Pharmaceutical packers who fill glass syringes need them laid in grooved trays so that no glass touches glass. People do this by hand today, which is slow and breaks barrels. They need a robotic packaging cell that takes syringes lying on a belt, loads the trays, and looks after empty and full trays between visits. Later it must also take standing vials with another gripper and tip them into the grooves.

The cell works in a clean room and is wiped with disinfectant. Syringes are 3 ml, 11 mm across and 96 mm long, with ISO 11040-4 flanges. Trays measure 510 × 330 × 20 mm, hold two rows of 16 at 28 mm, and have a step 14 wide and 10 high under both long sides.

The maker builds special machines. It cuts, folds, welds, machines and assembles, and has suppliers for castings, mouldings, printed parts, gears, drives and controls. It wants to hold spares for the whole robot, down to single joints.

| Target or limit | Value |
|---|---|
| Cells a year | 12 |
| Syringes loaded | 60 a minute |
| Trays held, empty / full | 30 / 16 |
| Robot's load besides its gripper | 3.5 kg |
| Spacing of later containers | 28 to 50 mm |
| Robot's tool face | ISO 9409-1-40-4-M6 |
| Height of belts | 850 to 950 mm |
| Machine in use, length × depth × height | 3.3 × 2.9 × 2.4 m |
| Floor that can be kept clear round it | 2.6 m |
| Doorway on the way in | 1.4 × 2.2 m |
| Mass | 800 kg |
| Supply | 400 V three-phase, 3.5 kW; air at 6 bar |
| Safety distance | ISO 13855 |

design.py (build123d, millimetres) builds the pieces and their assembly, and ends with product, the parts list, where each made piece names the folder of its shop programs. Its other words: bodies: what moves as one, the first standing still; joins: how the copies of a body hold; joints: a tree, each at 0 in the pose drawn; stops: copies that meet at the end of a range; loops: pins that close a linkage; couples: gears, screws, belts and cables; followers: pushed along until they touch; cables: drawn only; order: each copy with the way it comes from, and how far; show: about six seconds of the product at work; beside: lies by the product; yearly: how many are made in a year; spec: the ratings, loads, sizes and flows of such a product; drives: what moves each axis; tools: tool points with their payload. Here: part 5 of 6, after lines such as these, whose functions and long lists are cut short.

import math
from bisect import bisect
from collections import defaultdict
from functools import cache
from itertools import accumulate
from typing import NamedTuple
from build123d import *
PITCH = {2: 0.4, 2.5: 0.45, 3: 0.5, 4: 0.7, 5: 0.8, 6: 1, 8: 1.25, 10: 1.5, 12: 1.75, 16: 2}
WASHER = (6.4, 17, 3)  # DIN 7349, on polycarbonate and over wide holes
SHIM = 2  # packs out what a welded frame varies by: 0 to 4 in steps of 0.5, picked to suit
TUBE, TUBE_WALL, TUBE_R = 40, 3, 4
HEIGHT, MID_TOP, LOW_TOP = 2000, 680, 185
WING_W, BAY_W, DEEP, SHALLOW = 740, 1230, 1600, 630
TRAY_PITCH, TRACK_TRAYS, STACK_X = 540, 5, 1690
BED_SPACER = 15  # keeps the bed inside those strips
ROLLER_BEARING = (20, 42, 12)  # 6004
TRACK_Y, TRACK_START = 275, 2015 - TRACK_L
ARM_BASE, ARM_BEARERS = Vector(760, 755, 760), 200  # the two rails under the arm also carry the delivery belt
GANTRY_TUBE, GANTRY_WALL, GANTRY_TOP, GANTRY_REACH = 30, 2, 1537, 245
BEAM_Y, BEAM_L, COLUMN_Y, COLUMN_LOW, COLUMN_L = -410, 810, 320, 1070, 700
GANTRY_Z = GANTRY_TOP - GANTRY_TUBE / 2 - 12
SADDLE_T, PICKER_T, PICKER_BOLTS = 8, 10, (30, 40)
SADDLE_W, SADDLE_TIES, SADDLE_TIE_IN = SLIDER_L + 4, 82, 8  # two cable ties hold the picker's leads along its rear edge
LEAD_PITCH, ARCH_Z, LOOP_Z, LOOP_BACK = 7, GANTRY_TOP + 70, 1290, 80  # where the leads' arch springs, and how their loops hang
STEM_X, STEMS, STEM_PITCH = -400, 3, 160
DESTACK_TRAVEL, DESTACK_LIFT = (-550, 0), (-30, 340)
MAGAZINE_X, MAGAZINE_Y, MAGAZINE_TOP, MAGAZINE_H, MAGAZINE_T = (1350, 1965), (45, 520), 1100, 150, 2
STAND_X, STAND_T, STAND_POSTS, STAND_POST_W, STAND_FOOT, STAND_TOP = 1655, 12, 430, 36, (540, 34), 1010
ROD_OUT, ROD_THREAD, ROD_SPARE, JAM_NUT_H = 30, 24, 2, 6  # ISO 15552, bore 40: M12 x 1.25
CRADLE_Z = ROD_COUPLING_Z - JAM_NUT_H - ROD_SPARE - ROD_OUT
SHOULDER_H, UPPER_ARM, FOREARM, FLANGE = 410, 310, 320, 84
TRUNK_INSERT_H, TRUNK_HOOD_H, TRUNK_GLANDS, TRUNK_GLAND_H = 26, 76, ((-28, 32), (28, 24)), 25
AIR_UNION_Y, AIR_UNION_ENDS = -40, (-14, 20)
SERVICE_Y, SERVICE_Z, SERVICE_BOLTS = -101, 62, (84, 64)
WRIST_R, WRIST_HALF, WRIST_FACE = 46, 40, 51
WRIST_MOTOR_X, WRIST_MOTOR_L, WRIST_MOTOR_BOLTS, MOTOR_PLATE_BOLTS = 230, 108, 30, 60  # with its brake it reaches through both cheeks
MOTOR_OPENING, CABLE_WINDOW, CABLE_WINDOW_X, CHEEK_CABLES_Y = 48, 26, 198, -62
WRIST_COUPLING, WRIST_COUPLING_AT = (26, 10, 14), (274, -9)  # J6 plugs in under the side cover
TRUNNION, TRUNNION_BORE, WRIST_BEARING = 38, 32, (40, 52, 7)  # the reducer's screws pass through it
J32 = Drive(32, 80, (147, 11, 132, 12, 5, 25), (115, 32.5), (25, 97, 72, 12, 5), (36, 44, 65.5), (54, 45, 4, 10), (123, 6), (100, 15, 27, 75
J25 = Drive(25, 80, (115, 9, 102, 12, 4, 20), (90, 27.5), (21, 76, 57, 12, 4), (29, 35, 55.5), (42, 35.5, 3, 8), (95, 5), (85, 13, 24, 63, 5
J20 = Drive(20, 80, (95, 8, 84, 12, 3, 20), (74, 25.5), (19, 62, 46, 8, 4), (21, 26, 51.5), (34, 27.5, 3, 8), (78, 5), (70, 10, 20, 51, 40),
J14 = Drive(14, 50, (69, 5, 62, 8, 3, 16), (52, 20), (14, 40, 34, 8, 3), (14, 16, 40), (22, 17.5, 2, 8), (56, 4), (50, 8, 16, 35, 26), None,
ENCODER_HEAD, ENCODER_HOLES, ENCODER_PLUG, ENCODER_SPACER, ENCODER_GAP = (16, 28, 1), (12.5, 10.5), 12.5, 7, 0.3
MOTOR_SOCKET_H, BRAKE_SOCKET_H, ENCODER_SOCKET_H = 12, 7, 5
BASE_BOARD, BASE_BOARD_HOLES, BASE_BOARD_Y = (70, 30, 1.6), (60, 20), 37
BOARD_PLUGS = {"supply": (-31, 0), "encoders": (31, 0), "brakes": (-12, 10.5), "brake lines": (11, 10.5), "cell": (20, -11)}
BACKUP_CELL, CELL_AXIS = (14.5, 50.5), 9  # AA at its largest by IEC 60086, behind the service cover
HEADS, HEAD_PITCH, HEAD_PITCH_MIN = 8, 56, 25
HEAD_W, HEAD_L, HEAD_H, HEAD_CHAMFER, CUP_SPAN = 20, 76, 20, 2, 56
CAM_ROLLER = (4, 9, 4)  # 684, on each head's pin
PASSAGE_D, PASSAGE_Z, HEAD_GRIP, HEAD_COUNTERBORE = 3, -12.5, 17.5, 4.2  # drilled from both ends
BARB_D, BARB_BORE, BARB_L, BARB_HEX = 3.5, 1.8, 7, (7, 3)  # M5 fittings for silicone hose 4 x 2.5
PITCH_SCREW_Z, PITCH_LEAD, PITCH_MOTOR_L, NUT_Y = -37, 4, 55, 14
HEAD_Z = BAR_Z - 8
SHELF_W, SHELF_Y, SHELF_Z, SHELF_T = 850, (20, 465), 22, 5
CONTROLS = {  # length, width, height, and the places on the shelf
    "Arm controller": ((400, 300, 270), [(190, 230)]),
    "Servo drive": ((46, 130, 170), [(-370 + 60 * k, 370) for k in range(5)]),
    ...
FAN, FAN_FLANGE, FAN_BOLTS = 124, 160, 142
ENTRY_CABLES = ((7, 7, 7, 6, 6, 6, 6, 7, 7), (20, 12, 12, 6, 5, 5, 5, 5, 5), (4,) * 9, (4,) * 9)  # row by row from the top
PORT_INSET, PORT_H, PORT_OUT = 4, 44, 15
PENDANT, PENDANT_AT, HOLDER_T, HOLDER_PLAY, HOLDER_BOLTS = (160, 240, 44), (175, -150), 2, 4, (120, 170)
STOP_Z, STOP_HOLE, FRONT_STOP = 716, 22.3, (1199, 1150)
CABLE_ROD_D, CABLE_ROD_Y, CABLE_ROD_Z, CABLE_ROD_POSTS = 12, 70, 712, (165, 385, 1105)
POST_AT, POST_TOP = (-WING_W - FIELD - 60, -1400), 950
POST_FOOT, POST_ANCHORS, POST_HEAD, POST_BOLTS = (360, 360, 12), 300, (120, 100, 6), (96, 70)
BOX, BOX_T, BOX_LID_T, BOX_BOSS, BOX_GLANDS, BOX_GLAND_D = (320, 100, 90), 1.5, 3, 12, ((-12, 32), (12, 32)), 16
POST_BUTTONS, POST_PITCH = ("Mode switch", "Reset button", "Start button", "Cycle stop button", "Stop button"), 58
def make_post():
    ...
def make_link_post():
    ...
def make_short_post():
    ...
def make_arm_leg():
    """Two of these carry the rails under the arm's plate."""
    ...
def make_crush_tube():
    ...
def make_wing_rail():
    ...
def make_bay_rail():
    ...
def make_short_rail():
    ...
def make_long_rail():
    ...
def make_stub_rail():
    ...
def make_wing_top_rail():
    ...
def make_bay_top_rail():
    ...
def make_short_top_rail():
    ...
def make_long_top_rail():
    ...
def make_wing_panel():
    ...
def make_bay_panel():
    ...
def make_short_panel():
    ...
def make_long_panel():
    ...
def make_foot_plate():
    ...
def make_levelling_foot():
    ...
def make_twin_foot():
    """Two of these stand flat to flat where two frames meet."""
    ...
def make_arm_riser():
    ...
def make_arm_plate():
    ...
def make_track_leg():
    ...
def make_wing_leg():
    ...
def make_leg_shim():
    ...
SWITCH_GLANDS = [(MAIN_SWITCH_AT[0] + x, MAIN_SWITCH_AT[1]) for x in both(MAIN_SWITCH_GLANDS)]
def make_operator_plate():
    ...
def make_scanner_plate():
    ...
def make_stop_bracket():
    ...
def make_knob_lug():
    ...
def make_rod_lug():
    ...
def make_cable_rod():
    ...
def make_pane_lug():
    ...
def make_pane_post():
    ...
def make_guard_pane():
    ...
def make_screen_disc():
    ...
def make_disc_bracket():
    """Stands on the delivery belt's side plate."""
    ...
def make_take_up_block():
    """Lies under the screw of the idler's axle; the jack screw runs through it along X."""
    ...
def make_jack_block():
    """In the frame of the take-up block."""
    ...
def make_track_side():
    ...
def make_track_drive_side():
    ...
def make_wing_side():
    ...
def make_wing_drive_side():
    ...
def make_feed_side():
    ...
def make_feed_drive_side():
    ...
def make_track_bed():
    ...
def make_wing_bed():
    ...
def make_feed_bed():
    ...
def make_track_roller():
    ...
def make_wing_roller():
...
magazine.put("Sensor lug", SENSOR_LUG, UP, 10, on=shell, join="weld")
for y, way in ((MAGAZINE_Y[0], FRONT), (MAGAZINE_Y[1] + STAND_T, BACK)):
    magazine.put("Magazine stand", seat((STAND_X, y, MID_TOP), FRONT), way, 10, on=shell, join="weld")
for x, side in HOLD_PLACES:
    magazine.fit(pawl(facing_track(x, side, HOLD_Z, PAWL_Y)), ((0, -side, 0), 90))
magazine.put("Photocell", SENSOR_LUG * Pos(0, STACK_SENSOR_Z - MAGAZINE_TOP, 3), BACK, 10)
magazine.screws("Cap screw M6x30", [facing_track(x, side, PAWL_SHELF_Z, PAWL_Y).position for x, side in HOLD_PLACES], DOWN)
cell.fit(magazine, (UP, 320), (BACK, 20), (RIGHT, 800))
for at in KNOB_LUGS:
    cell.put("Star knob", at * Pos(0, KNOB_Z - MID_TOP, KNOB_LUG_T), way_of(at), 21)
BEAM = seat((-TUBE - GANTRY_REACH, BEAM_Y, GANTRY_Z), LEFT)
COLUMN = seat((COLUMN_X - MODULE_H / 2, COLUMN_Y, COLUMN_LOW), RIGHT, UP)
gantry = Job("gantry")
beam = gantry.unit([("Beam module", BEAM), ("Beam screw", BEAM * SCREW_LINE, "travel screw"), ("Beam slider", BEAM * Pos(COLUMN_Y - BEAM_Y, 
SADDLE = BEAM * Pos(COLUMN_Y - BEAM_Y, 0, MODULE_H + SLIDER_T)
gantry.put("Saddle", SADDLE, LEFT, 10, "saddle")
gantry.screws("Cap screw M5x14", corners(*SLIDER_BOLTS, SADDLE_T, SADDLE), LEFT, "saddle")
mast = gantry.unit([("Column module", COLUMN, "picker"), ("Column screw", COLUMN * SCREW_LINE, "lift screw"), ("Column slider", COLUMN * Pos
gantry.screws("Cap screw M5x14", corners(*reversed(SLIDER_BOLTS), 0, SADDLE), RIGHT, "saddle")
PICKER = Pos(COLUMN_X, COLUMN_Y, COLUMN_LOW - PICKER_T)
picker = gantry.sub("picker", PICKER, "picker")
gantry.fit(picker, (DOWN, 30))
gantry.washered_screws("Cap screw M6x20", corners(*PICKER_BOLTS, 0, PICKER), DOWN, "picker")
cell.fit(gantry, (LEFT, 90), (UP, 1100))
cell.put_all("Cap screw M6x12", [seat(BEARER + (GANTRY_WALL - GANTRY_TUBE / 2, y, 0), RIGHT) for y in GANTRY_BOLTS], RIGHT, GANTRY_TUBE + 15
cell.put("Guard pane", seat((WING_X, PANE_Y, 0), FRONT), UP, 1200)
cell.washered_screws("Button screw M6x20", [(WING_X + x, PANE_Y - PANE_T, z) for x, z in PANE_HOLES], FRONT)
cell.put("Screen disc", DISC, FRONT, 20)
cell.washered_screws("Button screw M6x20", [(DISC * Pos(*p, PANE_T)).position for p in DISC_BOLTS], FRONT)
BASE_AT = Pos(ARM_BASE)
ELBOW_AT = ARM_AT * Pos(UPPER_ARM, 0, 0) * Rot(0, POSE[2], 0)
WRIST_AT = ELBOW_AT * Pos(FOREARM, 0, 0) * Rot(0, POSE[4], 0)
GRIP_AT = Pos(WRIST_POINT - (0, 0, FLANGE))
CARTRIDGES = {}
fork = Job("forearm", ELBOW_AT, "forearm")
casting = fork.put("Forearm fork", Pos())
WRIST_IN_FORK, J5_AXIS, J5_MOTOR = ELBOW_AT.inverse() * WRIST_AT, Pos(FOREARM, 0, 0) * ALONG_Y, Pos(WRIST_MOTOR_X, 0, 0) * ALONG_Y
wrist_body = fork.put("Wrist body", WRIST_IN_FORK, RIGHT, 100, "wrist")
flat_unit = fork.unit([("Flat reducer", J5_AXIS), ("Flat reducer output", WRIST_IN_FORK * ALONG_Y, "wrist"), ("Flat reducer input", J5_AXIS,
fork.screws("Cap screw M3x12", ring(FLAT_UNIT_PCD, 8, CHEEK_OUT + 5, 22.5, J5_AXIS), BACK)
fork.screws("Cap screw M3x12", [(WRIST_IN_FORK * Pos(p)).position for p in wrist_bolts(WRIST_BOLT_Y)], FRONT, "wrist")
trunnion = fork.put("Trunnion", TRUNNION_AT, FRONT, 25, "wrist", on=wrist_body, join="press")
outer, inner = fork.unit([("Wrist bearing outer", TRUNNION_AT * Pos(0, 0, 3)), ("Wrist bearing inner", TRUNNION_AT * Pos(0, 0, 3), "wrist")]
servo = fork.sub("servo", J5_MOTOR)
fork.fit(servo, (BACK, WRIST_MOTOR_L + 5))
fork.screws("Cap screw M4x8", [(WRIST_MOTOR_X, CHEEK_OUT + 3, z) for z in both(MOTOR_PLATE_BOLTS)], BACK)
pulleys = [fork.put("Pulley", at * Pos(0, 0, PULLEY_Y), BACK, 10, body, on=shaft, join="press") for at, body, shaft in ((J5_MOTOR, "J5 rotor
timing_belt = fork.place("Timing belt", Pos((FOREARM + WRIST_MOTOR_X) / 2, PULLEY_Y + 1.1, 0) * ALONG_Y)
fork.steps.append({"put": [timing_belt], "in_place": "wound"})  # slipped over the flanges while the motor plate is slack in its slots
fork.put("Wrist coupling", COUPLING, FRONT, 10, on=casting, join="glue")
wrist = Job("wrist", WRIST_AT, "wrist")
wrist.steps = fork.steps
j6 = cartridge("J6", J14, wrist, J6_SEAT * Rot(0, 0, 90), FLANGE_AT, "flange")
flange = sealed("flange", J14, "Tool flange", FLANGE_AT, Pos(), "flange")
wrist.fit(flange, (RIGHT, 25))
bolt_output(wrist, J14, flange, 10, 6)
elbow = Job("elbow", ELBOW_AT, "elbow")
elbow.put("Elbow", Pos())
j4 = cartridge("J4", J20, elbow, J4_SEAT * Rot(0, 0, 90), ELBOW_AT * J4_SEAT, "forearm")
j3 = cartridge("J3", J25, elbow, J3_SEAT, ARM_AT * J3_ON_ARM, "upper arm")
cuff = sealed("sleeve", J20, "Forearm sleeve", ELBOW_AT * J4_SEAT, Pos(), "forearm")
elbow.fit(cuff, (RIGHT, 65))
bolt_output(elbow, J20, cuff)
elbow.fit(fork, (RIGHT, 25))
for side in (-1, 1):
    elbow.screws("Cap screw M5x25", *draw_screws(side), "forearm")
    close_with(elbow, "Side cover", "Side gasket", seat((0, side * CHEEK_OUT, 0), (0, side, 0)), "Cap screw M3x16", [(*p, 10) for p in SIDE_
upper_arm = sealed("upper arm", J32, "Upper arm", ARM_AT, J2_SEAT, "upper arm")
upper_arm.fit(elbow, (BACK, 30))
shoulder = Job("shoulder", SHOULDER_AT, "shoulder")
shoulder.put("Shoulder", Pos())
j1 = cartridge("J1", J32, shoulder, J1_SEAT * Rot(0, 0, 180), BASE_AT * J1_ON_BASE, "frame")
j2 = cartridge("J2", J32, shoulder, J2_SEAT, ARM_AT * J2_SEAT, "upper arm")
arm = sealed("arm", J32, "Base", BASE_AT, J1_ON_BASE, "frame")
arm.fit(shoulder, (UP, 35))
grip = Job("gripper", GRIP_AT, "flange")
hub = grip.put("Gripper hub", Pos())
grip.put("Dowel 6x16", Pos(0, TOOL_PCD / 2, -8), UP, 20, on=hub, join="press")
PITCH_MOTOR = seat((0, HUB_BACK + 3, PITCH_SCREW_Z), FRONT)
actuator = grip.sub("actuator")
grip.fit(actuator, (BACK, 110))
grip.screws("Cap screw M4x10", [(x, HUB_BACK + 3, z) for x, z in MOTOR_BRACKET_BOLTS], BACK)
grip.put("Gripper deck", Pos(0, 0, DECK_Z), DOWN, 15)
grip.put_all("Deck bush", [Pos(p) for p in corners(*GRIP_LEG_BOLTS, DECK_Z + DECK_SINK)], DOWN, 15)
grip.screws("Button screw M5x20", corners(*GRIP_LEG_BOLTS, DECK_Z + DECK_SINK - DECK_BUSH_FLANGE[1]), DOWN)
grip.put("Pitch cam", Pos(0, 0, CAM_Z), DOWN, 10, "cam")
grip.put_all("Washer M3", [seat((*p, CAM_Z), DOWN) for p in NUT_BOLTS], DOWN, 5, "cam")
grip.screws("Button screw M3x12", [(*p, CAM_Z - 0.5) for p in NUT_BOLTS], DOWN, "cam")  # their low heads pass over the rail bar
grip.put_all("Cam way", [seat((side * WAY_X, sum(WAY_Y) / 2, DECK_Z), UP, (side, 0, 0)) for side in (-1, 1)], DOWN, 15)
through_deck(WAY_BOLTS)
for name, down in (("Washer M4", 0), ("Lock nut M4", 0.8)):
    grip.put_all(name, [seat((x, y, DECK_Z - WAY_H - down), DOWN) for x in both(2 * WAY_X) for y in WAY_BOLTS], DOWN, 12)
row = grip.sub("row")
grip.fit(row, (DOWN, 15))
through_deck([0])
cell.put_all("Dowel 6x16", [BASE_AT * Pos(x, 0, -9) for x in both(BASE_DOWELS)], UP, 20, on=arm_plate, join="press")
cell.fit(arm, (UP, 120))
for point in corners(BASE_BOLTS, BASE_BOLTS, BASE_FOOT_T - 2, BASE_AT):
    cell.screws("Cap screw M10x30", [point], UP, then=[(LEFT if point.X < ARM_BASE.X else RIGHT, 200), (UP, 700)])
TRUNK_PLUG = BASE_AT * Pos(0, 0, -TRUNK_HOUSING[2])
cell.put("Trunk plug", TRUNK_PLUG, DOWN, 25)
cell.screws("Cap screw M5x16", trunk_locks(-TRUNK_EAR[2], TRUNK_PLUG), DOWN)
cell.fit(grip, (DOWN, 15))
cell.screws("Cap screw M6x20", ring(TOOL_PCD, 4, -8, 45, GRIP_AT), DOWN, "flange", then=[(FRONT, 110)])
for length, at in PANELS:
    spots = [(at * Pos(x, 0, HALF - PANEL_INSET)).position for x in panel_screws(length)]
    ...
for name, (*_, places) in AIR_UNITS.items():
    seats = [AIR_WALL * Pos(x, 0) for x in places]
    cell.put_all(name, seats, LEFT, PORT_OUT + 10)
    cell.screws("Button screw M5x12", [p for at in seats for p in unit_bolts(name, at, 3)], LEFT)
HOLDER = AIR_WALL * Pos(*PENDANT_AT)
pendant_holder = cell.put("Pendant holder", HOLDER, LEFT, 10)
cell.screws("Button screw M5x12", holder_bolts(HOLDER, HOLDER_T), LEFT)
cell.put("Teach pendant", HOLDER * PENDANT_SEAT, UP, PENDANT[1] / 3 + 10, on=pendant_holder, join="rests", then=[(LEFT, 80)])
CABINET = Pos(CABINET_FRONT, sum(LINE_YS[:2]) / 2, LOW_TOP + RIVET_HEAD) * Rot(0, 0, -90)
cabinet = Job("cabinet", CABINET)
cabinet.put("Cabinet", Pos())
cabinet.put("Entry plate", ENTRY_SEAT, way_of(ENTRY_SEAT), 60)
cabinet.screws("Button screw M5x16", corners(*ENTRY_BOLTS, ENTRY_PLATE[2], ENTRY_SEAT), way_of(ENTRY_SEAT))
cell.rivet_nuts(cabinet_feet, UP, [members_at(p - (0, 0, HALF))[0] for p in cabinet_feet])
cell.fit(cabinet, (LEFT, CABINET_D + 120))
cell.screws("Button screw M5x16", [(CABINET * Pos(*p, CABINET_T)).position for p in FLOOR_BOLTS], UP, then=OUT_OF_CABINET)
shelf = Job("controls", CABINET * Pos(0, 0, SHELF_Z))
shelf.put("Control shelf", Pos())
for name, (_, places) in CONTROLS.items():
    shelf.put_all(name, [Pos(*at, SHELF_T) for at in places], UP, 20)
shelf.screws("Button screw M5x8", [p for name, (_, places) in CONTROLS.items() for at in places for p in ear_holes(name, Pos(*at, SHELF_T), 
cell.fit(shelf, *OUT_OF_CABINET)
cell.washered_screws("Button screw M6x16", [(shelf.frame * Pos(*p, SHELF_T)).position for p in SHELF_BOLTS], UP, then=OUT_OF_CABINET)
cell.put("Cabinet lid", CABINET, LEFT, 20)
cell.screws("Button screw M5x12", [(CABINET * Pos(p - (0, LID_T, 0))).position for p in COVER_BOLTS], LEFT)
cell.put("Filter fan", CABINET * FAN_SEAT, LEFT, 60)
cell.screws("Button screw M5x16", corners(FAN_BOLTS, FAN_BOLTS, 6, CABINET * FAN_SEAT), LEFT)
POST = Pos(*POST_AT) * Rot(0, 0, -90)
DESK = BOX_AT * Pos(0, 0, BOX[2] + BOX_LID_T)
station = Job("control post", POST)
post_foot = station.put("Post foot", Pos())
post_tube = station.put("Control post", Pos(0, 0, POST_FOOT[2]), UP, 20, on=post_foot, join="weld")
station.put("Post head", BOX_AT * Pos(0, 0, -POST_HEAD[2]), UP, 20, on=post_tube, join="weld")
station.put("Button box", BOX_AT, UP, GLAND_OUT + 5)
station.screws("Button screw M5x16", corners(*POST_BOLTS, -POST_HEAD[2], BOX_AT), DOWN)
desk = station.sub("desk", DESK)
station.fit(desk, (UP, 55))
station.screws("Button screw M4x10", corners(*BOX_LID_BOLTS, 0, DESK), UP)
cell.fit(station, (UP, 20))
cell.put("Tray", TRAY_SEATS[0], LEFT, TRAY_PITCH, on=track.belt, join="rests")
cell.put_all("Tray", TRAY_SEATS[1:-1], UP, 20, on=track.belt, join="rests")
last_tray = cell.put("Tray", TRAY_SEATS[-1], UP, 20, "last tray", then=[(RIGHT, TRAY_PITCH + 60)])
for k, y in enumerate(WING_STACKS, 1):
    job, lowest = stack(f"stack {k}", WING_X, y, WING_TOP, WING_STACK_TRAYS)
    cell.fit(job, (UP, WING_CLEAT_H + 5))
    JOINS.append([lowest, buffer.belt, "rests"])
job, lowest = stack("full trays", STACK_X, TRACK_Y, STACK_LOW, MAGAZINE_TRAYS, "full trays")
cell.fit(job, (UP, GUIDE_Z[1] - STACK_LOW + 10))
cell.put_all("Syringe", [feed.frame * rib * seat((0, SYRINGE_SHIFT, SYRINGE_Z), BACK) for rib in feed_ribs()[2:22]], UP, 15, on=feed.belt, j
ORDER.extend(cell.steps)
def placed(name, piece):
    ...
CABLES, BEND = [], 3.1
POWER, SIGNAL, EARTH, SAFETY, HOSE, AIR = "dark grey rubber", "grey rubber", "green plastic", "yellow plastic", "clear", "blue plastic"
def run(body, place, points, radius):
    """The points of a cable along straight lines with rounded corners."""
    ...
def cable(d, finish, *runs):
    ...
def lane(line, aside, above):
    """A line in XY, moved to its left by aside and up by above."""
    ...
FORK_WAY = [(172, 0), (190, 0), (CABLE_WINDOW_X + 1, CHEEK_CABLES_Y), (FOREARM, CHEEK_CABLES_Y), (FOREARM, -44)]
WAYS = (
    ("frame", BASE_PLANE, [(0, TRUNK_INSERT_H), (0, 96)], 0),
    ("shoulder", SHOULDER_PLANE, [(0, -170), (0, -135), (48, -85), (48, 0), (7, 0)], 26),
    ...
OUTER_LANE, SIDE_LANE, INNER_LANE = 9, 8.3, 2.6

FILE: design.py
def through_arm(d, finish, links, aside, above, *rest, start=None):
    """start: where it begins in the base, if not on the trunk socket."""
    runs = [run(body, place, lane(line, aside, above), max(radius, BEND * d)) for body, place, line, radius in WAYS[:links]]
    if start:
        top = Vector(runs[0][-1][1])
        runs[0] = run("frame", Pos(), [start, start + (0, 0, 20), top - (0, 0, 26), top], BEND * d)
    cable(d, finish, *runs, *rest)

def hybrid(name, size, links, aside, above, last, ahead, level, round_by):
    """An axis' cable. Its sheath ends with last, and three tails go on by ahead to the sockets of motor, brake and encoder."""
    d, body, place = CARTRIDGES[name]
    through_arm(size, POWER, links, aside, above, run(body, place, last, BEND * size))
    sockets = ((4.6, -d.lead_r, 0, MOTOR_SOCKET_H), (2.5, 0, d.lead_r, BRAKE_SOCKET_H), (2.5, d.reader_x + ENCODER_PLUG, 0, ENCODER_SPACER + ENCODER_HEAD[2] + ENCODER_SOCKET_H))
    for (tail, x, y, high), via in zip(sockets, round_by):
        way = [ahead] * (ahead != (x, y, level)) + [(*p, level) for p in (*via, (x, y))]
        cable(tail, POWER, run(body, place, [last[-1], *way, (x, y, d.back - high)], BEND * tail))
    cable(4.6, POWER, run(body, place, [(-d.lead_r, 0, d.back + 3), (-d.lead_r, 0, d.floor + 4)], 0))


def out_of_bore(d, x, y):
    """What hybrid() needs for a cable that comes through its own cartridge."""
    return [(x, y, d.shaft_end + 4), (x, y, d.shaft_end - 4)], (x, y, d.back - 28), d.back - 28


BESIDE_J2 = J32.back - 41
hybrid("J1", 8.5, 1, -OUTER_LANE, 0, *out_of_bore(J32, -OUTER_LANE, 0), ((), (), [(0, -24)]))
hybrid("J2", 8.5, 1, OUTER_LANE, 0, [(-170, 0, -90), (-131, 0, -90), (-81, 0, BESIDE_J2), (-62, 0, BESIDE_J2)], (-J32.lead_r, 0, BESIDE_J2), BESIDE_J2, ((), (), [(0, -28)]))
hybrid("J3", 7.5, 3, 0, -SIDE_LANE, *out_of_bore(J25, 0, -SIDE_LANE), ((), [(-22, 0)], ()))
J4_BEHIND = -J4_SEAT.position.X
hybrid("J4", 7.5, 3, 0, SIDE_LANE, [(-SIDE_LANE, -12, J4_BEHIND), (-SIDE_LANE, -4, J4_BEHIND)], (-SIDE_LANE, 20, J4_BEHIND), J20.back - 32, ((), (), ()))
through_arm(5, POWER, 4, -INNER_LANE, -INNER_LANE, run("forearm", ELBOW_AT, [(x, -INNER_LANE, -INNER_LANE) for x in (FORK_WAY[0][0], WRIST_MOTOR_X - 20)], 0))


def on_coupling(end, z=0, beyond=0):
    return WRIST_COUPLING_AT[0] + end * WRIST_COUPLING[0] / 2 + beyond, CHEEK_CABLES_Y + INNER_LANE, WRIST_COUPLING_AT[1] + z


def through_wrist(x, z, bend, end, d=4):
    """From where a cable leaves the forearm, x and z from the axis of J5, to the back of J6."""
    start = (WRIST_IN_FORK.inverse() * Pos(FOREARM + x, -WRIST_HALF, z)).position
    return run("wrist", WRIST_AT, [start, start + (0, 7, 0), (bend, -17, (start.Z + end[2]) / 2), (bend, *end[1:]), end], BEND * d)


through_arm(5, POWER, 4, INNER_LANE, -INNER_LANE, run("forearm", ELBOW_AT, [*lane(FORK_WAY, INNER_LANE, -INNER_LANE)[:3], on_coupling(-1, 0, -12), on_coupling(-1)], BEND * 5))
for d, x, z, end in ((4, 2, 2, (J6_SEAT.position.X + J14.floor + 4, 0, J14.lead_r)), (2.5, -2, -2, (-6, 0, -J14.reader_x - ENCODER_PLUG))):
    first = on_coupling(1, z)
    cable(d, POWER, run("forearm", ELBOW_AT, [first, (FOREARM + x, *first[1:]), (FOREARM + x, -44, first[2])], BEND * d), through_wrist(x, first[2], -15 if d < 4 else -10, end, d))
TOOL_SOCKET = (PITCH_MOTOR * Pos(2.1, 21, 15 - PITCH_MOTOR_L)).position
to_tool = run("flange", GRIP_AT, [(2.1, 0, 2), (2.1, 0, TOOL_SOCKET.Z), TOOL_SOCKET], 13)
through_arm(4, SIGNAL, 5, INNER_LANE, INNER_LANE, through_wrist(-INNER_LANE, INNER_LANE, -15, (1, 0, -2.1)), to_tool)
BARB_TIP = HEAD_L / 2 + BARB_HEX[1] + BARB_L
AIR_UNION = [ARM_BASE + (0, AIR_UNION_Y, z) for z in AIR_UNION_ENDS]


def barb(k, side, way):
    """The tip of head k's front or rear barb, and a hose that leaves it (1) or meets it (-1)."""
    return [[f"head {k + 1}", xyz(GRIP_AT.position + (head_x(k), side * BARB_TIP, HEAD_Z + PASSAGE_Z)), [0, side * way, 0]]]


over_deck = run("flange", GRIP_AT, [(-2.1, 0, 2), (-2.1, 0, -16), (-2.1, 44, -16), (-142, 44, -44), (-142, 122, -44), (-142, 122, -72)], 13)
through_arm(4, HOSE, 5, -INNER_LANE, INNER_LANE, through_wrist(INNER_LANE, INNER_LANE, -15, (1, 0, 2.1)), over_deck, barb(0, 1, -1), start=AIR_UNION[1])
for k in range(HEADS - 1):
    cable(4, HOSE, barb(k, 1 if k % 2 else -1, 1), barb(k + 1, 1 if k % 2 else -1, -1))

# From the base board's plugs to the back of the trunk socket, and to the cell


def from_board(d, name, z, *way):
    x, y = BOARD_PLUGS[name]
    cable(d, SIGNAL, run("frame", BASE_AT, [(x, BASE_BOARD_Y + y, 17), (x, BASE_BOARD_Y + y, z), *way], BEND * d))


for name, pin, z in (("supply", (-14, 6), 42), ("encoders", (14, 6), 42), ("brakes", (-6, 14), 46), ("brake lines", (6, 14), 46)):
    from_board(3, name, z, (*pin, z), (*pin, TRUNK_INSERT_H - 1))
from_board(2, "cell", SERVICE_Z, (40, -30, SERVICE_Z), (26.5, -60, SERVICE_Z), (26.5, SERVICE_Y + CELL_AXIS + 3, SERVICE_Z))

# In the cabinet


def terminal(name, k=0, x=0, y=0):
    (*_, height), places = CONTROLS[name]
    return Vector(*places[k], SHELF_Z + SHELF_T + height) + (x, y, 0)


def link(d, finish, a, b, rise=30):
    z = max(a.Z, b.Z) + rise
    cable(d, finish, run("frame", CABINET, [a, (a.X, a.Y, z), (b.X, b.Y, z), b], BEND * d))


link(9, POWER, terminal("Drive breaker", x=-18, y=-15), terminal("Supply breaker", y=-15))
link(9, POWER, terminal("Drive breaker", y=15), terminal("Contactor", 0, -10, 15))
link(9, POWER, terminal("Contactor", 0, -5), terminal("Contactor", 1, 0))
link(8, POWER, terminal("Supply breaker"), terminal("Power supply", y=-33), 45)
link(6, POWER, terminal("Power supply", x=15), terminal("Fuse module"), 20)
link(8, POWER, terminal("Contactor", 1, 12, 20), terminal("Arm controller", x=-180, y=-90))
for drives, x in (((2, 1, 0), -12), ((3, 4), 0)):
    link(8, POWER, terminal("Contactor", 1, x, 20), terminal("Servo drive", drives[0], y=-48), 60)
    for a, b in zip(drives, drives[1:]):
        link(8, POWER, terminal("Servo drive", a, 6 * (b - a), -36), terminal("Servo drive", b, 0, -48), 26)
FAN_LEAD = (FAN_SEAT * Pos(-50, FAN / 2 - 1, -45)).position
for y, end, rise in ((-28, terminal("Safety relay", x=30, y=-30), 50), (-16, terminal("Logic controller", x=55, y=-28), 40), (10, terminal("Arm controller", x=-180, y=-60), 15), (20, terminal("Servo drive", 4, 12, -20), 40), (30, FAN_LEAD, 150)):
    link(4, SIGNAL, terminal("Fuse module", y=y), end, rise)
safety_outputs = [terminal("Contactor", k, y=-22) for k in range(2)] + [terminal("Logic controller", x=-45), terminal("Arm controller", x=-180, y=-30), terminal("Servo drive", 0, -12, -20)]
for k, end in enumerate(safety_outputs):
    link(4, SAFETY, terminal("Safety relay", x=36, y=-20 + 10 * k), end, 62 if k < 2 else 22)
link(4, SIGNAL, terminal("Logic controller", x=55, y=15), terminal("Arm controller", x=-180), 15)
link(4, SIGNAL, terminal("Logic controller", x=55, y=30), terminal("Servo drive", 4, -12, -20), 15)
for k in range(4):
    link(6, SIGNAL, terminal("Servo drive", k, 12, -6), terminal("Servo drive", k + 1, -6, -6), 20)  # 24 V, safe torque off and bus
earthed = (terminal("Drive breaker", x=18), terminal("Servo drive", 4, 12, 10), terminal("Power supply", x=-15, y=30), terminal("Arm controller", x=-185, y=60), CABINET_EARTH + (0, 5, 3))
for k, end in enumerate(earthed):
    link(4, EARTH, terminal("Earth bar", x=-28 + 7 * k), end, 150 if k in (0, 2) else 40)

# Out by the entry plate, through the wing's back half, and along under the middle rails

FREE_ENTRIES = list(ENTRIES)


def under(start, way, radius):
    """From start along X, then level to above or below the first point of way, and on through it."""
    first = Vector(way[0])
    square = min(abs(first.X - start.X), abs(first.Y - start.Y)) > 2 * radius
    return [start, *[(first.X, start.Y, start.Z)] * square, *[(first.X, first.Y, start.Z)] * (abs(first.Z - start.Z) > 1), *way]


def lead(d, start, *way):
    """From a terminal, by the next free entry of its size."""
    entry = next(entry for entry in FREE_ENTRIES if entry[0] == d)
    FREE_ENTRIES.remove(entry)
    start, inside, outside = (CABINET * Pos(start)).position, *((CABINET * ENTRY_SEAT * Pos(entry[1] + (0, 0, z))).position for z in (-40, 0))
    first, y = Vector(way[0]), 200 + 0.9 * entry[1].X
    turn = Vector(outside.X, HALF + 5 if first.X < 0 and first.Y < y else y, outside.Z)
    return run("frame", Pos(), [start, (start.X, start.Y, inside.Z), inside, outside, *under(turn, way, BEND * d)], BEND * d)


def port(name, x, y, k=0):
    """A port or socket on the back of an air unit."""
    return (PLACES[name][k] * Pos(x, y, -PORT_OUT)).position


def hose(d, start, *way):
    """From a port along +X, then level to above or below the first point of way, and on through it."""
    first = Vector(way[0])
    bends = [(first.X, start.Y, start.Z)] * (abs(first.Y - start.Y) > 1) + [(first.X, first.Y, start.Z)] * (abs(first.Z - start.Z) > 1)
    return run("frame", Pos(), [start, *bends, *way], BEND * d)


def behind(at, *zs):
    return [(at * Pos(0, 0, z)).position for z in zs]


def over_cabinet(z, first, *way):
    """The way to a place above the cabinet."""
    first = Vector(first)
    return [(first.X, CABLE_ROD_Y, z), *[(first.X, first.Y, z)] * (first.Z > z), first, *way]


for d, x, (gland, _), side in zip((20, 12), (-170, -145), TRUNK_GLANDS, (-1, 1)):
    end = (TRUNK_PLUG * Pos(gland, 0, -TRUNK_HOOD_H - TRUNK_GLAND_H)).position
    z = (CABINET * ENTRY_SEAT * Pos(ENTRIES[len(ENTRY_CABLES[0])][1])).position.Z
    cable(d, POWER if d > 12 else SIGNAL, lead(d, terminal("Arm controller", x=x, y=130), (end.X + side * 130, end.Y, z), (end.X, end.Y, z), end))
gripper_vacuum = port("Vacuum ejector", 0, 14, 1)
cable(6, HOSE, hose(6, gripper_vacuum, *[(ARM_BASE.X - x, AIR_UNION[0].Y, gripper_vacuum.Z) for x in (80, 0)], AIR_UNION[0]))
MAINS_IN, MAINS_OUT = (behind(OPERATOR_FACE * Pos(*at), -73, -25) for at in SWITCH_GLANDS)
cable(12, POWER, run("frame", Pos(), [(MAINS_IN[0].X, DEEP, 6), (MAINS_IN[0].X, MAINS_IN[0].Y, 6), *MAINS_IN], BEND * 12))
cable(12, POWER, lead(12, terminal("Drive breaker", x=-18, y=10), *MAINS_OUT))
AIR_INLET = port("Filter regulator", -16, -14)
cable(8, AIR, run("frame", Pos(), [(-660, DEEP, 4), (-660, AIR_INLET.Y, 4), (-660, AIR_INLET.Y, AIR_INLET.Z), AIR_INLET], BEND * 8))
for k, end in enumerate((port("Valve block", -40, -14), port("Vacuum ejector", -7, -14), port("Vacuum ejector", -7, -14, 1))):
    start, out = port("Filter regulator", 18 - 10 * k, -14), Vector(22 + 10 * k, 0, 0)
    cable(6, AIR, run("frame", Pos(), [start, start + out, end + out, end], BEND * 6))
TERMINAL_BOXES = [(job.flange * Pos(end, -52, 44)).position for job, end in ((track, 170), (buffer, 110), (feed, 170))]
for k, end in enumerate(TERMINAL_BOXES):
    cable(7, POWER, lead(7, terminal("Servo drive", k, y=20 + 12 * k), *(over_cabinet(705, end) if k == 1 else [end])))
VALVE_LEADS = [(6, SIGNAL, terminal("Logic controller", x=40, y=28), port("Valve block", 20, 0)), (4, SAFETY, terminal("Safety relay", x=20, y=32), port("Valve block", 40, 0))]
VALVE_LEADS += [(5, SIGNAL, terminal("Logic controller", x=20 + 12 * k, y=12), port("Vacuum ejector", 9, 0, k)) for k in range(2)]
for d, finish, start, end in VALVE_LEADS:
    cable(d, finish, lead(d, start, end + (55, 0, 0), end))
for k, z in enumerate((CRADLE_Z - 16, CRADLE_Z - CYLINDER_L + 16)):
    start = port("Valve block", -20 + 20 * k, 14)
    cable(6, AIR, hose(6, start, (STACK_X - 500, start.Y, start.Z), (STACK_X - 300, TRACK_Y, z), (STACK_X - 27, TRACK_Y, z)))
for k, at in enumerate(END_SWITCHES):
    end = CYLINDER.position + at
    cable(4, SIGNAL, lead(4, terminal("Logic controller", x=10 + 12 * k, y=28), (end.X - 260 - 20 * k, end.Y, end.Z), end))
for k, at in enumerate(SCANNER_SEATS):
    cable(5, SAFETY, lead(5, terminal("Safety relay", x=-36 + 10 * k, y=32), *behind(at, 14)))
front_stop = (STOP_SEATS[-1] * Pos(-15, 0, -34)).position
STOP_WAYS = [over_cabinet(STOP_Z, *behind(STOP_SEATS[0], -63, -47)), *(behind(at, -63, -47) for at in STOP_SEATS[1:-1])]
STOP_WAYS[-1][:0] = [(x, STOP_WAYS[-1][0].Y, MID_TOP - 2 * TUBE) for x in (STAND_X - 260, STOP_WAYS[-1][0].X)]  # round the cradle
STOP_WAYS.append([(BAY_W - 50, 45, 760), (front_stop.X, 46, 1040), front_stop - (0, 0, 35), front_stop])
for k, way in enumerate(STOP_WAYS):
    cable(4, SAFETY, lead(4, terminal("Safety relay", x=-36 + 10 * k, y=16 - 12 * k), *way))
for (name, at), y, out in zip(BUTTON_SEATS.items(), (100, 80), (85, 65)):
    d = 6 if name == "Brake selector" else 4
    cable(d, SIGNAL, lead(d, terminal("Arm controller", x=-185, y=y), *behind(at, -out, -47)))
for d, finish, start, x in ((7, SIGNAL, terminal("Arm controller", x=-185, y=40), -4), (4, SAFETY, terminal("Safety relay", x=10, y=-30), 5)):
    cable(d, finish, lead(d, start, *behind(PENDANT_SOCKET * Pos(x, 0), -60, -20)))
PENDANT_TOP = (HOLDER * PENDANT_SEAT * Pos(-50, PENDANT[1], PENDANT[2] / 2)).position
plug_out, plug_end = behind(PENDANT_SOCKET, 90, 50)
cable(8, SIGNAL, run("frame", Pos(), [PENDANT_TOP, PENDANT_TOP + (0, 0, 60), plug_out - (0, 0, 70), plug_out, plug_end], BEND * 8))  # 6 m long, drawn without its coil
for k, (at, out) in enumerate(zip(PLACES["Photocell"], (26, 26, 41, 14, 26, 49))):
    way = behind(at, 38 + out, 38)
    way = [(STACK_X - 80, way[0].Y, MID_TOP - TUBE), (STACK_X, way[0].Y, MID_TOP + TUBE), *way] if way[0].Z > MAGAZINE_TOP else over_cabinet(700, *way) if way[0].Y < 0 else way
    cable(4, SIGNAL, lead(4, terminal("Logic controller", x=-45 + 16 * k, y=-25 + 8 * k), *way))
for k, at in enumerate(EARTH_STUDS):
    cable(4, EARTH, lead(4, terminal("Earth bar", x=10 + 8 * k), *[(at * Pos(0, y, 4.5)).position for y in (-45, -21)]))

# Along the floor, in a duct that is laid on site, to the control post

POST_LEADS = ((6, SIGNAL, terminal("Logic controller", x=-10, y=28), ("Start button", "Cycle stop button")), (7, SAFETY, terminal("Safety relay", x=10, y=-12), ("Mode switch", "Reset button", "Stop button")))
for k, ((d, finish, start, buttons), (x, y)) in enumerate(zip(POST_LEADS, BOX_GLANDS)):
    r, edge, t = d / 2, POST_FOOT[1] / 2, POST_FOOT[2]
    to_gland = [(POST * Pos(p)).position for p in ((x, edge + 200, r), (x, edge + 80, r), (x, edge + 30, t + r + 1), (x, y, t + r + 1), (x, y, POST_TOP - GLAND_OUT))]
    cable(d, finish, lead(d, start, (-670, 70 - 12 * k, r), (-1000, 70 - 12 * k, r), *to_gland))
    for name in buttons:
        end = Vector(POST_BUTTON_XS[POST_BUTTONS.index(name)], 12 * k - 6, DESK.position.Z - 47)
        cable(3, finish, run("frame", POST, [(x, y, POST_TOP + GLAND_IN), (x, y, POST_TOP + 24), (end.X, end.Y, POST_TOP + 24), end], BEND * 3))

# Up the wing's back post and along the bearer, tied as far as the middle of the travel; from there in a free arch to the saddle's ties,
# and in hanging loops to the picker

MOTOR_END = (BEAM * Pos(BEAM_L + 95, 12, 28)).position
RISER = Vector(-TUBE - 8, SHALLOW - TUBE - 8, MOTOR_END.Z)
cable(6, POWER, lead(6, terminal("Servo drive", 3, y=35), RISER, (MOTOR_END.X, RISER.Y, RISER.Z), MOTOR_END))


def behind_saddle(k):
    return COLUMN_Y + SADDLE_W / 2 + 3 + LEAD_PITCH * (STEMS - k)

def up_the_post(k):
    aside, middle = LEAD_PITCH * k, behind_saddle(k) + sum(DESTACK_TRAVEL) / 2
    x, y, z = BEARER.X + 12 - aside, RISER.Y, GANTRY_TOP + 5
    return (RISER.X - 8 - aside, y, z + aside), (x, y - 8, z + aside), (x, 500, z), (x, middle, z), (x, middle, ARCH_Z)


def to_picker(d, finish, fixed, k, *way):
    x, y, low = SADDLE.position.X - SADDLE_T / 2, behind_saddle(k), GANTRY_Z - SADDLE_W / 2
    tied = [(x, y, ARCH_Z), (x, y, low - 20), (x, y + LOOP_BACK, LOOP_Z + 30), (x, y + LOOP_BACK, LOOP_Z)]
    cable(d, finish, fixed, run("saddle", Pos(), tied, 50), run("picker", Pos(), way, BEND * d))


MOTOR_FOOT = (COLUMN * Pos(COLUMN_L - 130, -71, 25)).position
to_picker(6, POWER, lead(6, terminal("Servo drive", 4, y=45), *up_the_post(0)), 0, (MOTOR_FOOT.X, MOTOR_FOOT.Y, LOOP_Z), MOTOR_FOOT)
for k, (x, y) in enumerate(STEM_PLACES):
    tip, side, round_column = (PICKER * Pos(x, y, 32)).position, Vector(COLUMN_X - 10 + 8 * k, COLUMN_Y + 36, 0), COLUMN_X + (45 if k == 2 else -45)
    fixed = hose(4, port("Vacuum ejector", 8 * k - 8, 14), *up_the_post(k + 1))
    to_picker(4, HOSE, fixed, k + 1, side + (0, 20, 1140), side + (0, 0, 1140), (round_column, side.Y, 1135), (round_column, 255, 1130), tip + (0, 0, 30), tip)


if __name__ == "__main__":
    assembly = Compound(children=[
        *placed("Wing top rail", make_wing_top_rail()),  # Wing top rail
        *placed("Long top rail", make_long_top_rail()),  # Long top rail
        *placed("Post", make_post()),  # Post
        *placed("Foot plate", make_foot_plate()),  # Foot plate
        *placed("Levelling foot", make_levelling_foot()),  # Levelling foot
        *placed("Short post", make_short_post()),  # Short post
        *placed("Crush tube", make_crush_tube()),  # Crush tube
        *placed("Wing rail", make_wing_rail()),  # Wing rail
        *placed("Long rail", make_long_rail()),  # Long rail
        *placed("Short rail", make_short_rail()),  # Short rail
        *placed("Bay top rail", make_bay_top_rail()),  # Bay top rail
        *placed("Link post", make_link_post()),  # Link post
        *placed("Twin foot", make_twin_foot()),  # Twin foot
        *placed("Bay rail", make_bay_rail()),  # Bay rail
        *placed("Short top rail", make_short_top_rail()),  # Short top rail
        *placed("Stub rail", make_stub_rail()),  # Stub rail
        *placed("Track leg", make_track_leg()),  # Track leg
        *placed("Wing leg", make_wing_leg()),  # Wing leg
        *placed("Pane post", make_pane_post()),  # Pane post
        *placed("Pane lug", make_pane_lug()),  # Pane lug
        *placed("Arm riser", make_arm_riser()),  # Arm riser
        *placed("Arm plate", make_arm_plate()),  # Arm plate
        *placed("Arm leg", make_arm_leg()),  # Arm leg
        *placed("Rod lug", make_rod_lug()),  # Rod lug
        *placed("Cable rod", make_cable_rod()),  # Cable rod
        *placed("Stop bracket", make_stop_bracket()),  # Stop bracket
        *placed("Operator plate", make_operator_plate()),  # Operator plate
        *placed("Scanner plate", make_scanner_plate()),  # Scanner plate
        *placed("Knob lug", make_knob_lug()),  # Knob lug
        *placed("Cradle", make_cradle()),  # Cradle
        *placed("Gantry arm", make_gantry_arm()),  # Gantry arm
        *placed("Gantry bearer", make_gantry_bearer()),  # Gantry bearer
        *placed("Earth stud", make_earth_stud()),  # Earth stud
        *placed("Ring terminal", make_ring_terminal()),  # Ring terminal
        *placed("Cabinet", make_cabinet()),  # Cabinet
        *placed("Cabinet lid", make_cabinet_lid()),  # Cabinet lid
        *placed("Filter fan", make_filter_fan()),  # Filter fan
        *placed("Entry plate", make_entry_plate()),  # Entry plate
        *placed("Control shelf", make_control_shelf()),  # Control shelf
        *placed("Arm controller", make_arm_controller()),  # Arm controller
        *placed("Servo drive", make_servo_drive()),  # Servo drive
        *placed("Valve block", make_valve_block()),  # Valve block
        *placed("Filter regulator", make_filter_regulator()),  # Filter regulator
        *placed("Vacuum ejector", make_vacuum_ejector()),  # Vacuum ejector
        *placed("Earth bar", make_earth_bar()),  # Earth bar
        *placed("Main switch", make_main_switch()),  # Main switch
        *placed("Drive breaker", make_drive_breaker()),  # Drive breaker
        *placed("Supply breaker", make_supply_breaker()),  # Supply breaker
        *placed("Fuse module", make_fuse_module()),  # Fuse module
        *placed("Contactor", make_contactor()),  # Contactor
        *placed("Power supply", make_power_supply()),  # Power supply
        *placed("Safety relay", make_safety_relay()),  # Safety relay
        *placed("Logic controller", make_logic_controller()),  # Logic controller
        *placed("Rivet nut", make_rivet_nut()),  # Rivet nut
        *placed("Stop button", make_stop_button()),  # Stop button
        *placed("Stop contacts", make_stop_contacts()),  # Stop contacts
        *placed("Start button", make_push_button()),  # Start button
        *placed("Reset button", make_push_button()),  # Reset button
        *placed("Release button", make_push_button()),  # Release button
        *placed("Brake selector", make_brake_selector()),  # Brake selector
        *placed("Contact block", make_stop_contacts()),  # Contact block
        *placed("Cycle stop button", make_push_button()),  # Cycle stop button
        *placed("Mode switch", make_mode_switch()),  # Mode switch
        *placed("Post foot", make_post_foot()),  # Post foot
        *placed("Control post", make_control_post()),  # Control post
        *placed("Post head", make_post_head()),  # Post head
        *placed("Button box", make_button_box()),  # Button box
        *placed("Button box lid", make_button_box_lid()),  # Button box lid
        *placed("Teach pendant", make_teach_pendant()),  # Teach pendant
        *placed("Pendant holder", make_pendant_holder()),  # Pendant holder
        *placed("Pendant socket", make_pendant_socket()),  # Pendant socket
        *placed("Socket nut", make_nut(22, 27, 5)),  # Socket nut
        *placed("Scanner", make_scanner()),  # Scanner
        *placed("Reject pan", make_reject_pan()),  # Reject pan
        *placed("Track bed", make_track_bed()),  # Track bed
        *placed("Bed spacer", sleeve(5.3, 10, BED_SPACER)),  # Bed spacer
        *placed("Track side", make_track_side()),  # Track side
        *placed("Track roller", make_track_roller()),  # Track roller
        *placed("Roller end", make_roller_end()),  # Roller end
        *placed("Roller bearing outer", outer_ring(ROLLER_BEARING)),  # Roller bearing outer
        *placed("Roller bearing inner", inner_ring(ROLLER_BEARING)),  # Roller bearing inner
        *placed("Stub axle", make_stub_axle()),  # Stub axle
        *placed("Drive end", make_drive_end()),  # Drive end
        *placed("Take up block", make_take_up_block()),  # Take up block
        *placed("Jack block", make_jack_block()),  # Jack block
        *placed("Track belt", make_track_belt()),  # Track belt
        *placed("Track drive side", make_track_drive_side()),  # Track drive side
        *placed("Gearmotor", make_gearmotor()),  # Gearmotor
        *placed("Gearmotor shaft", make_gearmotor_shaft()),  # Gearmotor shaft
        *placed("Key", make_key()),  # Key
        *placed("Sensor bracket", make_sensor_bracket()),  # Sensor bracket
        *placed("Photocell", make_photocell()),  # Photocell
        *placed("Wing bed", make_wing_bed()),  # Wing bed
        *placed("Wing side", make_wing_side()),  # Wing side
        *placed("Wing roller", make_wing_roller()),  # Wing roller
        *placed("Wing belt", make_wing_belt()),  # Wing belt
        *placed("Wing drive side", make_wing_drive_side()),  # Wing drive side
        *placed("Feed bed", make_feed_bed()),  # Feed bed
        *placed("Feed side", make_feed_side()),  # Feed side
        *placed("Feed roller", make_feed_roller()),  # Feed roller
        *placed("Feed belt", make_feed_belt()),  # Feed belt
        *placed("Feed drive side", make_feed_drive_side()),  # Feed drive side
        *placed("Disc bracket", make_disc_bracket()),  # Disc bracket
        *placed("Crossbar", make_crossbar()),  # Crossbar
        *placed("Drop guide", make_drop_guide()),  # Drop guide
        *placed("Leg shim", make_leg_shim()),  # Leg shim
        *placed("Bush block", make_bush_block()),  # Bush block
        *placed("Guide bush", make_guide_bush()),  # Guide bush
        *placed("Air cylinder", make_air_cylinder()),  # Air cylinder
        *placed("Piston rod", make_piston_rod()),  # Piston rod
        *placed("Jam nut", make_nut(12, 18, JAM_NUT_H)),  # Jam nut
        *placed("Coupling socket", make_coupling_socket()),  # Coupling socket
        *placed("Coupling stud", make_coupling_stud()),  # Coupling stud
        *placed("Yoke", make_yoke()),  # Yoke
        *placed("Rod nut", make_nut(12, 18, 10.8)),  # Rod nut
        *placed("Lift rod", make_lift_rod()),  # Lift rod
        *placed("Lift ledge", make_lift_ledge()),  # Lift ledge
        *placed("Magazine", make_magazine()),  # Magazine
        *placed("Pawl shelf", make_pawl_shelf()),  # Pawl shelf
        *placed("Back pawl shelf", make_back_pawl_shelf()),  # Back pawl shelf
        *placed("Magazine end", make_magazine_end()),  # Magazine end
        *placed("Left guide tie", make_left_guide_tie()),  # Left guide tie
        *placed("Right guide tie", make_right_guide_tie()),  # Right guide tie
        *placed("Hood", make_hood()),  # Hood
        *placed("Stack guide", make_stack_guide()),  # Stack guide
        *placed("Sensor lug", make_sensor_lug()),  # Sensor lug
        *placed("Magazine stand", make_magazine_stand()),  # Magazine stand
        *placed("Pawl", make_pawl()),  # Pawl
        *placed("Pawl block", make_pawl_block()),  # Pawl block
        *placed("Star knob", make_star_knob()),  # Star knob
        *placed("Beam module", make_beam_module()),  # Beam module
        *placed("Beam screw", make_beam_screw()),  # Beam screw
        *placed("Beam slider", make_beam_slider()),  # Beam slider
        *placed("Saddle", make_saddle()),  # Saddle
        *placed("Column module", make_column_module()),  # Column module
        *placed("Column screw", make_column_screw()),  # Column screw
        *placed("Column slider", make_column_slider()),  # Column slider
        *placed("Picker plate", make_picker_plate()),  # Picker plate
        *placed("Suction stem", make_suction_stem()),  # Suction stem
        *placed("Thick washer", sleeve(*WASHER)),  # Thick washer
        *placed("Guard pane", make_guard_pane()),  # Guard pane
        *placed("Screen disc", make_screen_disc()),  # Screen disc
        *placed("Forearm fork", make_forearm_fork()),  # Forearm fork
        *placed("Wrist body", make_wrist_body()),  # Wrist body
        *placed("Flat reducer", make_flat_reducer()),  # Flat reducer
        *placed("Flat reducer output", make_flat_reducer_output()),  # Flat reducer output
        *placed("Flat reducer input", make_flat_reducer_input()),  # Flat reducer input
        *placed("Trunnion", make_trunnion()),  # Trunnion
        *placed("Wrist bearing outer", outer_ring(WRIST_BEARING)),  # Wrist bearing outer
        *placed("Wrist bearing inner", inner_ring(WRIST_BEARING)),  # Wrist bearing inner
        *placed("Wrist motor", make_wrist_motor()),  # Wrist motor
        *placed("Wrist motor shaft", make_wrist_motor_shaft()),  # Wrist motor shaft
        *placed("Motor plate", make_motor_plate()),  # Motor plate
        *placed("Pulley", make_pulley()),  # Pulley
        *placed("Timing belt", make_timing_belt()),  # Timing belt
        *placed("Wrist coupling", make_wrist_coupling()),  # Wrist coupling
        *placed("Reducer 14", make_reducer(J14)),  # Reducer 14
        *placed("Reducer output 14", make_reducer_output(J14)),  # Reducer output 14
        *placed("Wave generator 14", make_wave_generator(J14)),  # Wave generator 14
        *placed("Rotor shaft 14", make_rotor_shaft_14()),  # Rotor shaft 14
        *placed("Rotor 14", make_rotor(J14)),  # Rotor 14
        *placed("Motor can 14", make_motor_can_14()),  # Motor can 14
        *placed("Stator 14", make_stator(J14)),  # Stator 14
        *placed("Encoder ring 14", make_encoder_ring(J14)),  # Encoder ring 14
        *placed("Encoder head 14", make_encoder_head()),  # Encoder head 14
        *placed("Joint socket", make_joint_socket()),  # Joint socket
        *placed("Spacer M2", sleeve(2.2, 4, ENCODER_SPACER)),  # Spacer M2
        *placed("Tool flange", make_tool_flange()),  # Tool flange
        *placed("Lip seal 14", make_lip_seal(J14)),  # Lip seal 14
        *placed("Cable tube 14", make_cable_tube_14()),  # Cable tube 14
        *placed("Elbow", make_elbow()),  # Elbow
        *placed("Reducer 20", make_reducer(J20)),  # Reducer 20
        *placed("Reducer output 20", make_reducer_output(J20)),  # Reducer output 20
        *placed("Wave generator 20", make_wave_generator(J20)),  # Wave generator 20
        *placed("Rotor shaft 20", make_rotor_shaft_20()),  # Rotor shaft 20
        *placed("Rotor 20", make_rotor(J20)),  # Rotor 20
        *placed("Motor can 20", make_motor_can_20()),  # Motor can 20
        *placed("Motor bearing outer 20", outer_ring(J20.bearing)),  # Motor bearing outer 20
        *placed("Motor bearing inner 20", inner_ring(J20.bearing)),  # Motor bearing inner 20
        *placed("Stator 20", make_stator(J20)),  # Stator 20
        *placed("Brake 20", make_brake(J20)),  # Brake 20
        *placed("Brake disc 20", make_brake_disc(J20)),  # Brake disc 20
        *placed("Encoder ring 20", make_encoder_ring(J20)),  # Encoder ring 20
        *placed("Encoder head 20", make_encoder_head()),  # Encoder head 20
        *placed("Reducer 25", make_reducer(J25)),  # Reducer 25
        *placed("Reducer output 25", make_reducer_output(J25)),  # Reducer output 25
        *placed("Wave generator 25", make_wave_generator(J25)),  # Wave generator 25
        *placed("Rotor shaft 25", make_rotor_shaft_25()),  # Rotor shaft 25
        *placed("Rotor 25", make_rotor(J25)),  # Rotor 25
        *placed("Motor can 25", make_motor_can_25()),  # Motor can 25
        *placed("Motor bearing outer 25", outer_ring(J25.bearing)),  # Motor bearing outer 25
        *placed("Motor bearing inner 25", inner_ring(J25.bearing)),  # Motor bearing inner 25
        *placed("Stator 25", make_stator(J25)),  # Stator 25
        *placed("Brake 25", make_brake(J25)),  # Brake 25
        *placed("Brake disc 25", make_brake_disc(J25)),  # Brake disc 25
        *placed("Encoder ring 25", make_encoder_ring(J25)),  # Encoder ring 25
        *placed("Encoder head 25", make_encoder_head()),  # Encoder head 25
        *placed("Forearm sleeve", make_forearm_sleeve()),  # Forearm sleeve
        *placed("Lip seal 20", make_lip_seal(J20)),  # Lip seal 20
        *placed("Cable tube 20", make_cable_tube_20()),  # Cable tube 20
        *placed("Side gasket", make_side_gasket()),  # Side gasket
        *placed("Side cover", make_side_cover()),  # Side cover
        *placed("Upper arm", make_upper_arm()),  # Upper arm
        *placed("Lip seal 32", make_lip_seal(J32)),  # Lip seal 32
        *placed("Lip seal 25", make_lip_seal(J25)),  # Lip seal 25
        *placed("Cable tube 25", make_cable_tube_25()),  # Cable tube 25
        *placed("Shoulder", make_shoulder()),  # Shoulder
        *placed("Reducer 32", make_reducer(J32)),  # Reducer 32
        *placed("Reducer output 32", make_reducer_output(J32)),  # Reducer output 32
        *placed("Wave generator 32", make_wave_generator(J32)),  # Wave generator 32
        *placed("Rotor shaft 32", make_rotor_shaft_32()),  # Rotor shaft 32
        *placed("Rotor 32", make_rotor(J32)),  # Rotor 32
        *placed("Motor can 32", make_motor_can_32()),  # Motor can 32
        *placed("Motor bearing outer 32", outer_ring(J32.bearing)),  # Motor bearing outer 32
        *placed("Motor bearing inner 32", inner_ring(J32.bearing)),  # Motor bearing inner 32
        *placed("Stator 32", make_stator(J32)),  # Stator 32
        *placed("Brake 32", make_brake(J32)),  # Brake 32
        *placed("Brake disc 32", make_brake_disc(J32)),  # Brake disc 32
        *placed("Encoder ring 32", make_encoder_ring(J32)),  # Encoder ring 32
        *placed("Encoder head 32", make_encoder_head()),  # Encoder head 32
        *placed("Base", make_base()),  # Base
        *placed("Cable tube 32", make_cable_tube_32()),  # Cable tube 32
        *placed("Connector plate", make_connector_plate()),  # Connector plate
        *placed("Trunk socket", make_trunk_socket()),  # Trunk socket
        *placed("Trunk plug", make_trunk_plug()),  # Trunk plug
        *placed("Air union", make_air_union()),  # Air union
        *placed("Union nut", make_nut(12, 14, 4)),  # Union nut
        *placed("Spacer M3", sleeve(3.2, 6, ENCODER_SPACER)),  # Spacer M3
        *placed("Base board", make_base_board()),  # Base board
        *placed("Connector gasket", make_connector_gasket()),  # Connector gasket
        *placed("Service gasket", make_service_gasket()),  # Service gasket
        *placed("Service cover", make_service_cover()),  # Service cover
        *placed("Cell holder", make_cell_holder()),  # Cell holder
        *placed("Backup cell", make_backup_cell()),  # Backup cell
        *placed("Shoulder gasket", make_shoulder_gasket()),  # Shoulder gasket
        *placed("Shoulder cover", make_shoulder_cover()),  # Shoulder cover
        *placed("Hub gasket", make_hub_gasket()),  # Hub gasket
        *placed("Hub cap", make_hub_cap()),  # Hub cap
        *placed("Elbow gasket", make_elbow_gasket()),  # Elbow gasket
        *placed("Elbow cap", make_elbow_cap()),  # Elbow cap
        *placed("Gripper hub", make_gripper_hub()),  # Gripper hub
        *placed("Pitch motor", make_pitch_motor()),  # Pitch motor
        *placed("Pitch screw", make_pitch_screw()),  # Pitch screw
        *placed("Pitch nut", make_pitch_nut()),  # Pitch nut
        *placed("Motor bracket", make_motor_bracket()),  # Motor bracket
        *placed("Nut block", make_nut_block()),  # Nut block
        *placed("Gripper deck", make_gripper_deck()),  # Gripper deck
        *placed("Deck bush", make_deck_bush()),  # Deck bush
        *placed("Pitch cam", make_pitch_cam()),  # Pitch cam
        *placed("Cam way", make_cam_way()),  # Cam way
        *placed("Rail bar", make_rail_bar()),  # Rail bar
        *placed("Guide rail", make_guide_rail()),  # Guide rail
        *placed("Carriage", make_carriage()),  # Carriage
        *placed("Suction head", make_suction_head()),  # Suction head
        *placed("Hose barb", make_hose_barb()),  # Hose barb
        *placed("Orifice nipple", make_orifice_nipple()),  # Orifice nipple
        *placed("Cam roller", chamfered_ring(*CAM_ROLLER)),  # Cam roller
        *placed("Suction cup", make_suction_cup()),  # Suction cup
        *placed("Hose cap", make_hose_cap()),  # Hose cap
        *placed("Wing panel", make_wing_panel()),  # Wing panel
        *placed("Long panel", make_long_panel()),  # Long panel
        *placed("Short panel", make_short_panel()),  # Short panel
        *placed("Bay panel", make_bay_panel()),  # Bay panel
        *placed("Panel shim", sleeve(5.3, 15, SHIM)),  # Panel shim
        *placed("Tray", make_tray()),  # Tray
        *placed("Syringe", make_syringe()),  # Syringe
        *placed("Button screw M3x12", make_button_screw(3, 12)),  # Button screw M3x12
        *placed("Button screw M4x10", make_button_screw(4, 10)),  # Button screw M4x10
        *placed("Button screw M5x8", make_button_screw(5, 8)),  # Button screw M5x8
        *placed("Button screw M5x12", make_button_screw(5, 12)),  # Button screw M5x12
        *placed("Button screw M5x16", make_button_screw(5, 16)),  # Button screw M5x16
        *placed("Button screw M5x20", make_button_screw(5, 20)),  # Button screw M5x20
        *placed("Button screw M5x35", make_button_screw(5, 35)),  # Button screw M5x35
        *placed("Button screw M6x16", make_button_screw(6, 16)),  # Button screw M6x16
        *placed("Button screw M6x20", make_button_screw(6, 20)),  # Button screw M6x20
        *placed("Button screw M10x20", make_button_screw(10, 20)),  # Button screw M10x20
        *placed("Button screw M10x30", make_button_screw(10, 30)),  # Button screw M10x30
        *placed("Cap screw M2x8", make_cap_screw(2, 8)),  # Cap screw M2x8
        *placed("Cap screw M2x12", make_cap_screw(2, 12)),  # Cap screw M2x12
        *placed("Cap screw M2x20", make_cap_screw(2, 20)),  # Cap screw M2x20
        *placed("Cap screw M2.5x6", make_cap_screw(2.5, 6)),  # Cap screw M2.5x6
        *placed("Cap screw M3x8", make_cap_screw(3, 8)),  # Cap screw M3x8
        *placed("Cap screw M3x10", make_cap_screw(3, 10)),  # Cap screw M3x10
        *placed("Cap screw M3x12", make_cap_screw(3, 12)),  # Cap screw M3x12
        *placed("Cap screw M3x16", make_cap_screw(3, 16)),  # Cap screw M3x16
        *placed("Cap screw M3x20", make_cap_screw(3, 20)),  # Cap screw M3x20
        *placed("Cap screw M4x8", make_cap_screw(4, 8)),  # Cap screw M4x8
        *placed("Cap screw M4x10", make_cap_screw(4, 10)),  # Cap screw M4x10
        *placed("Cap screw M4x12", make_cap_screw(4, 12)),  # Cap screw M4x12
        *placed("Cap screw M4x16", make_cap_screw(4, 16)),  # Cap screw M4x16
        *placed("Cap screw M4x20", make_cap_screw(4, 20)),  # Cap screw M4x20
        *placed("Cap screw M4x25", make_cap_screw(4, 25)),  # Cap screw M4x25
        *placed("Cap screw M4x30", make_cap_screw(4, 30)),  # Cap screw M4x30
        *placed("Cap screw M5x14", make_cap_screw(5, 14)),  # Cap screw M5x14
        *placed("Cap screw M5x16", make_cap_screw(5, 16)),  # Cap screw M5x16
        *placed("Cap screw M5x25", make_cap_screw(5, 25)),  # Cap screw M5x25
        *placed("Cap screw M5x50", make_cap_screw(5, 50)),  # Cap screw M5x50
        *placed("Cap screw M6x12", make_cap_screw(6, 12)),  # Cap screw M6x12
        *placed("Cap screw M6x14", make_cap_screw(6, 14)),  # Cap screw M6x14
        *placed("Cap screw M6x20", make_cap_screw(6, 20)),  # Cap screw M6x20
        *placed("Cap screw M6x30", make_cap_screw(6, 30)),  # Cap screw M6x30
        *placed("Cap screw M8x90", make_cap_screw(8, 90)),  # Cap screw M8x90
        *placed("Cap screw M10x30", make_cap_screw(10, 30)),  # Cap screw M10x30
        *placed("Dowel 4x12", make_dowel(4, 12)),  # Dowel 4x12
        *placed("Dowel 4x35", make_dowel(4, 35)),  # Dowel 4x35
        *placed("Dowel 6x16", make_dowel(6, 16)),  # Dowel 6x16
        *placed("Dowel 6x30", make_dowel(6, 30)),  # Dowel 6x30
        *placed("Nut M6", make_nut(6, 10, 5.2)),  # Nut M6
        *placed("Nut M8", make_nut(8, 13, 6.8)),  # Nut M8
        *placed("Nut M10", make_nut(10, 16, 8.4)),  # Nut M10
        *placed("Nut M16", make_nut(16, 24, 14.8)),  # Nut M16
        *placed("Lock nut M4", make_lock_nut()),  # Lock nut M4
        *placed("Washer M3", sleeve(3.2, 7, 0.5)),  # Washer M3
        *placed("Washer M4", sleeve(4.3, 9, 0.8)),  # Washer M4
        *placed("Washer M10", sleeve(10.5, 20, 2)),  # Washer M10
    ])


# What each piece is

STEEL, WHITE = "#6e6d67 stainless steel", "#ecebf0 paint"


def made(material, finish, *names):
    return {name: {"folder": name.lower().replace(" ", "_"), "material": material, "finish": finish} for name in names}


def bought(what, material, finish, grams, threads=(), **words):
    return {"bought": what, "material": material, "finish": finish, "grams": grams, **({"threads": list(threads)} if threads else {}), **words}


def tapped(points, way, m, depth, male=False, pitch=None):
    return [{"male": male, "d": m, "pitch": pitch or PITCH[m], "from": xyz(p), "to": xyz(Vector(p) + Vector(way) * depth)} for p in points]
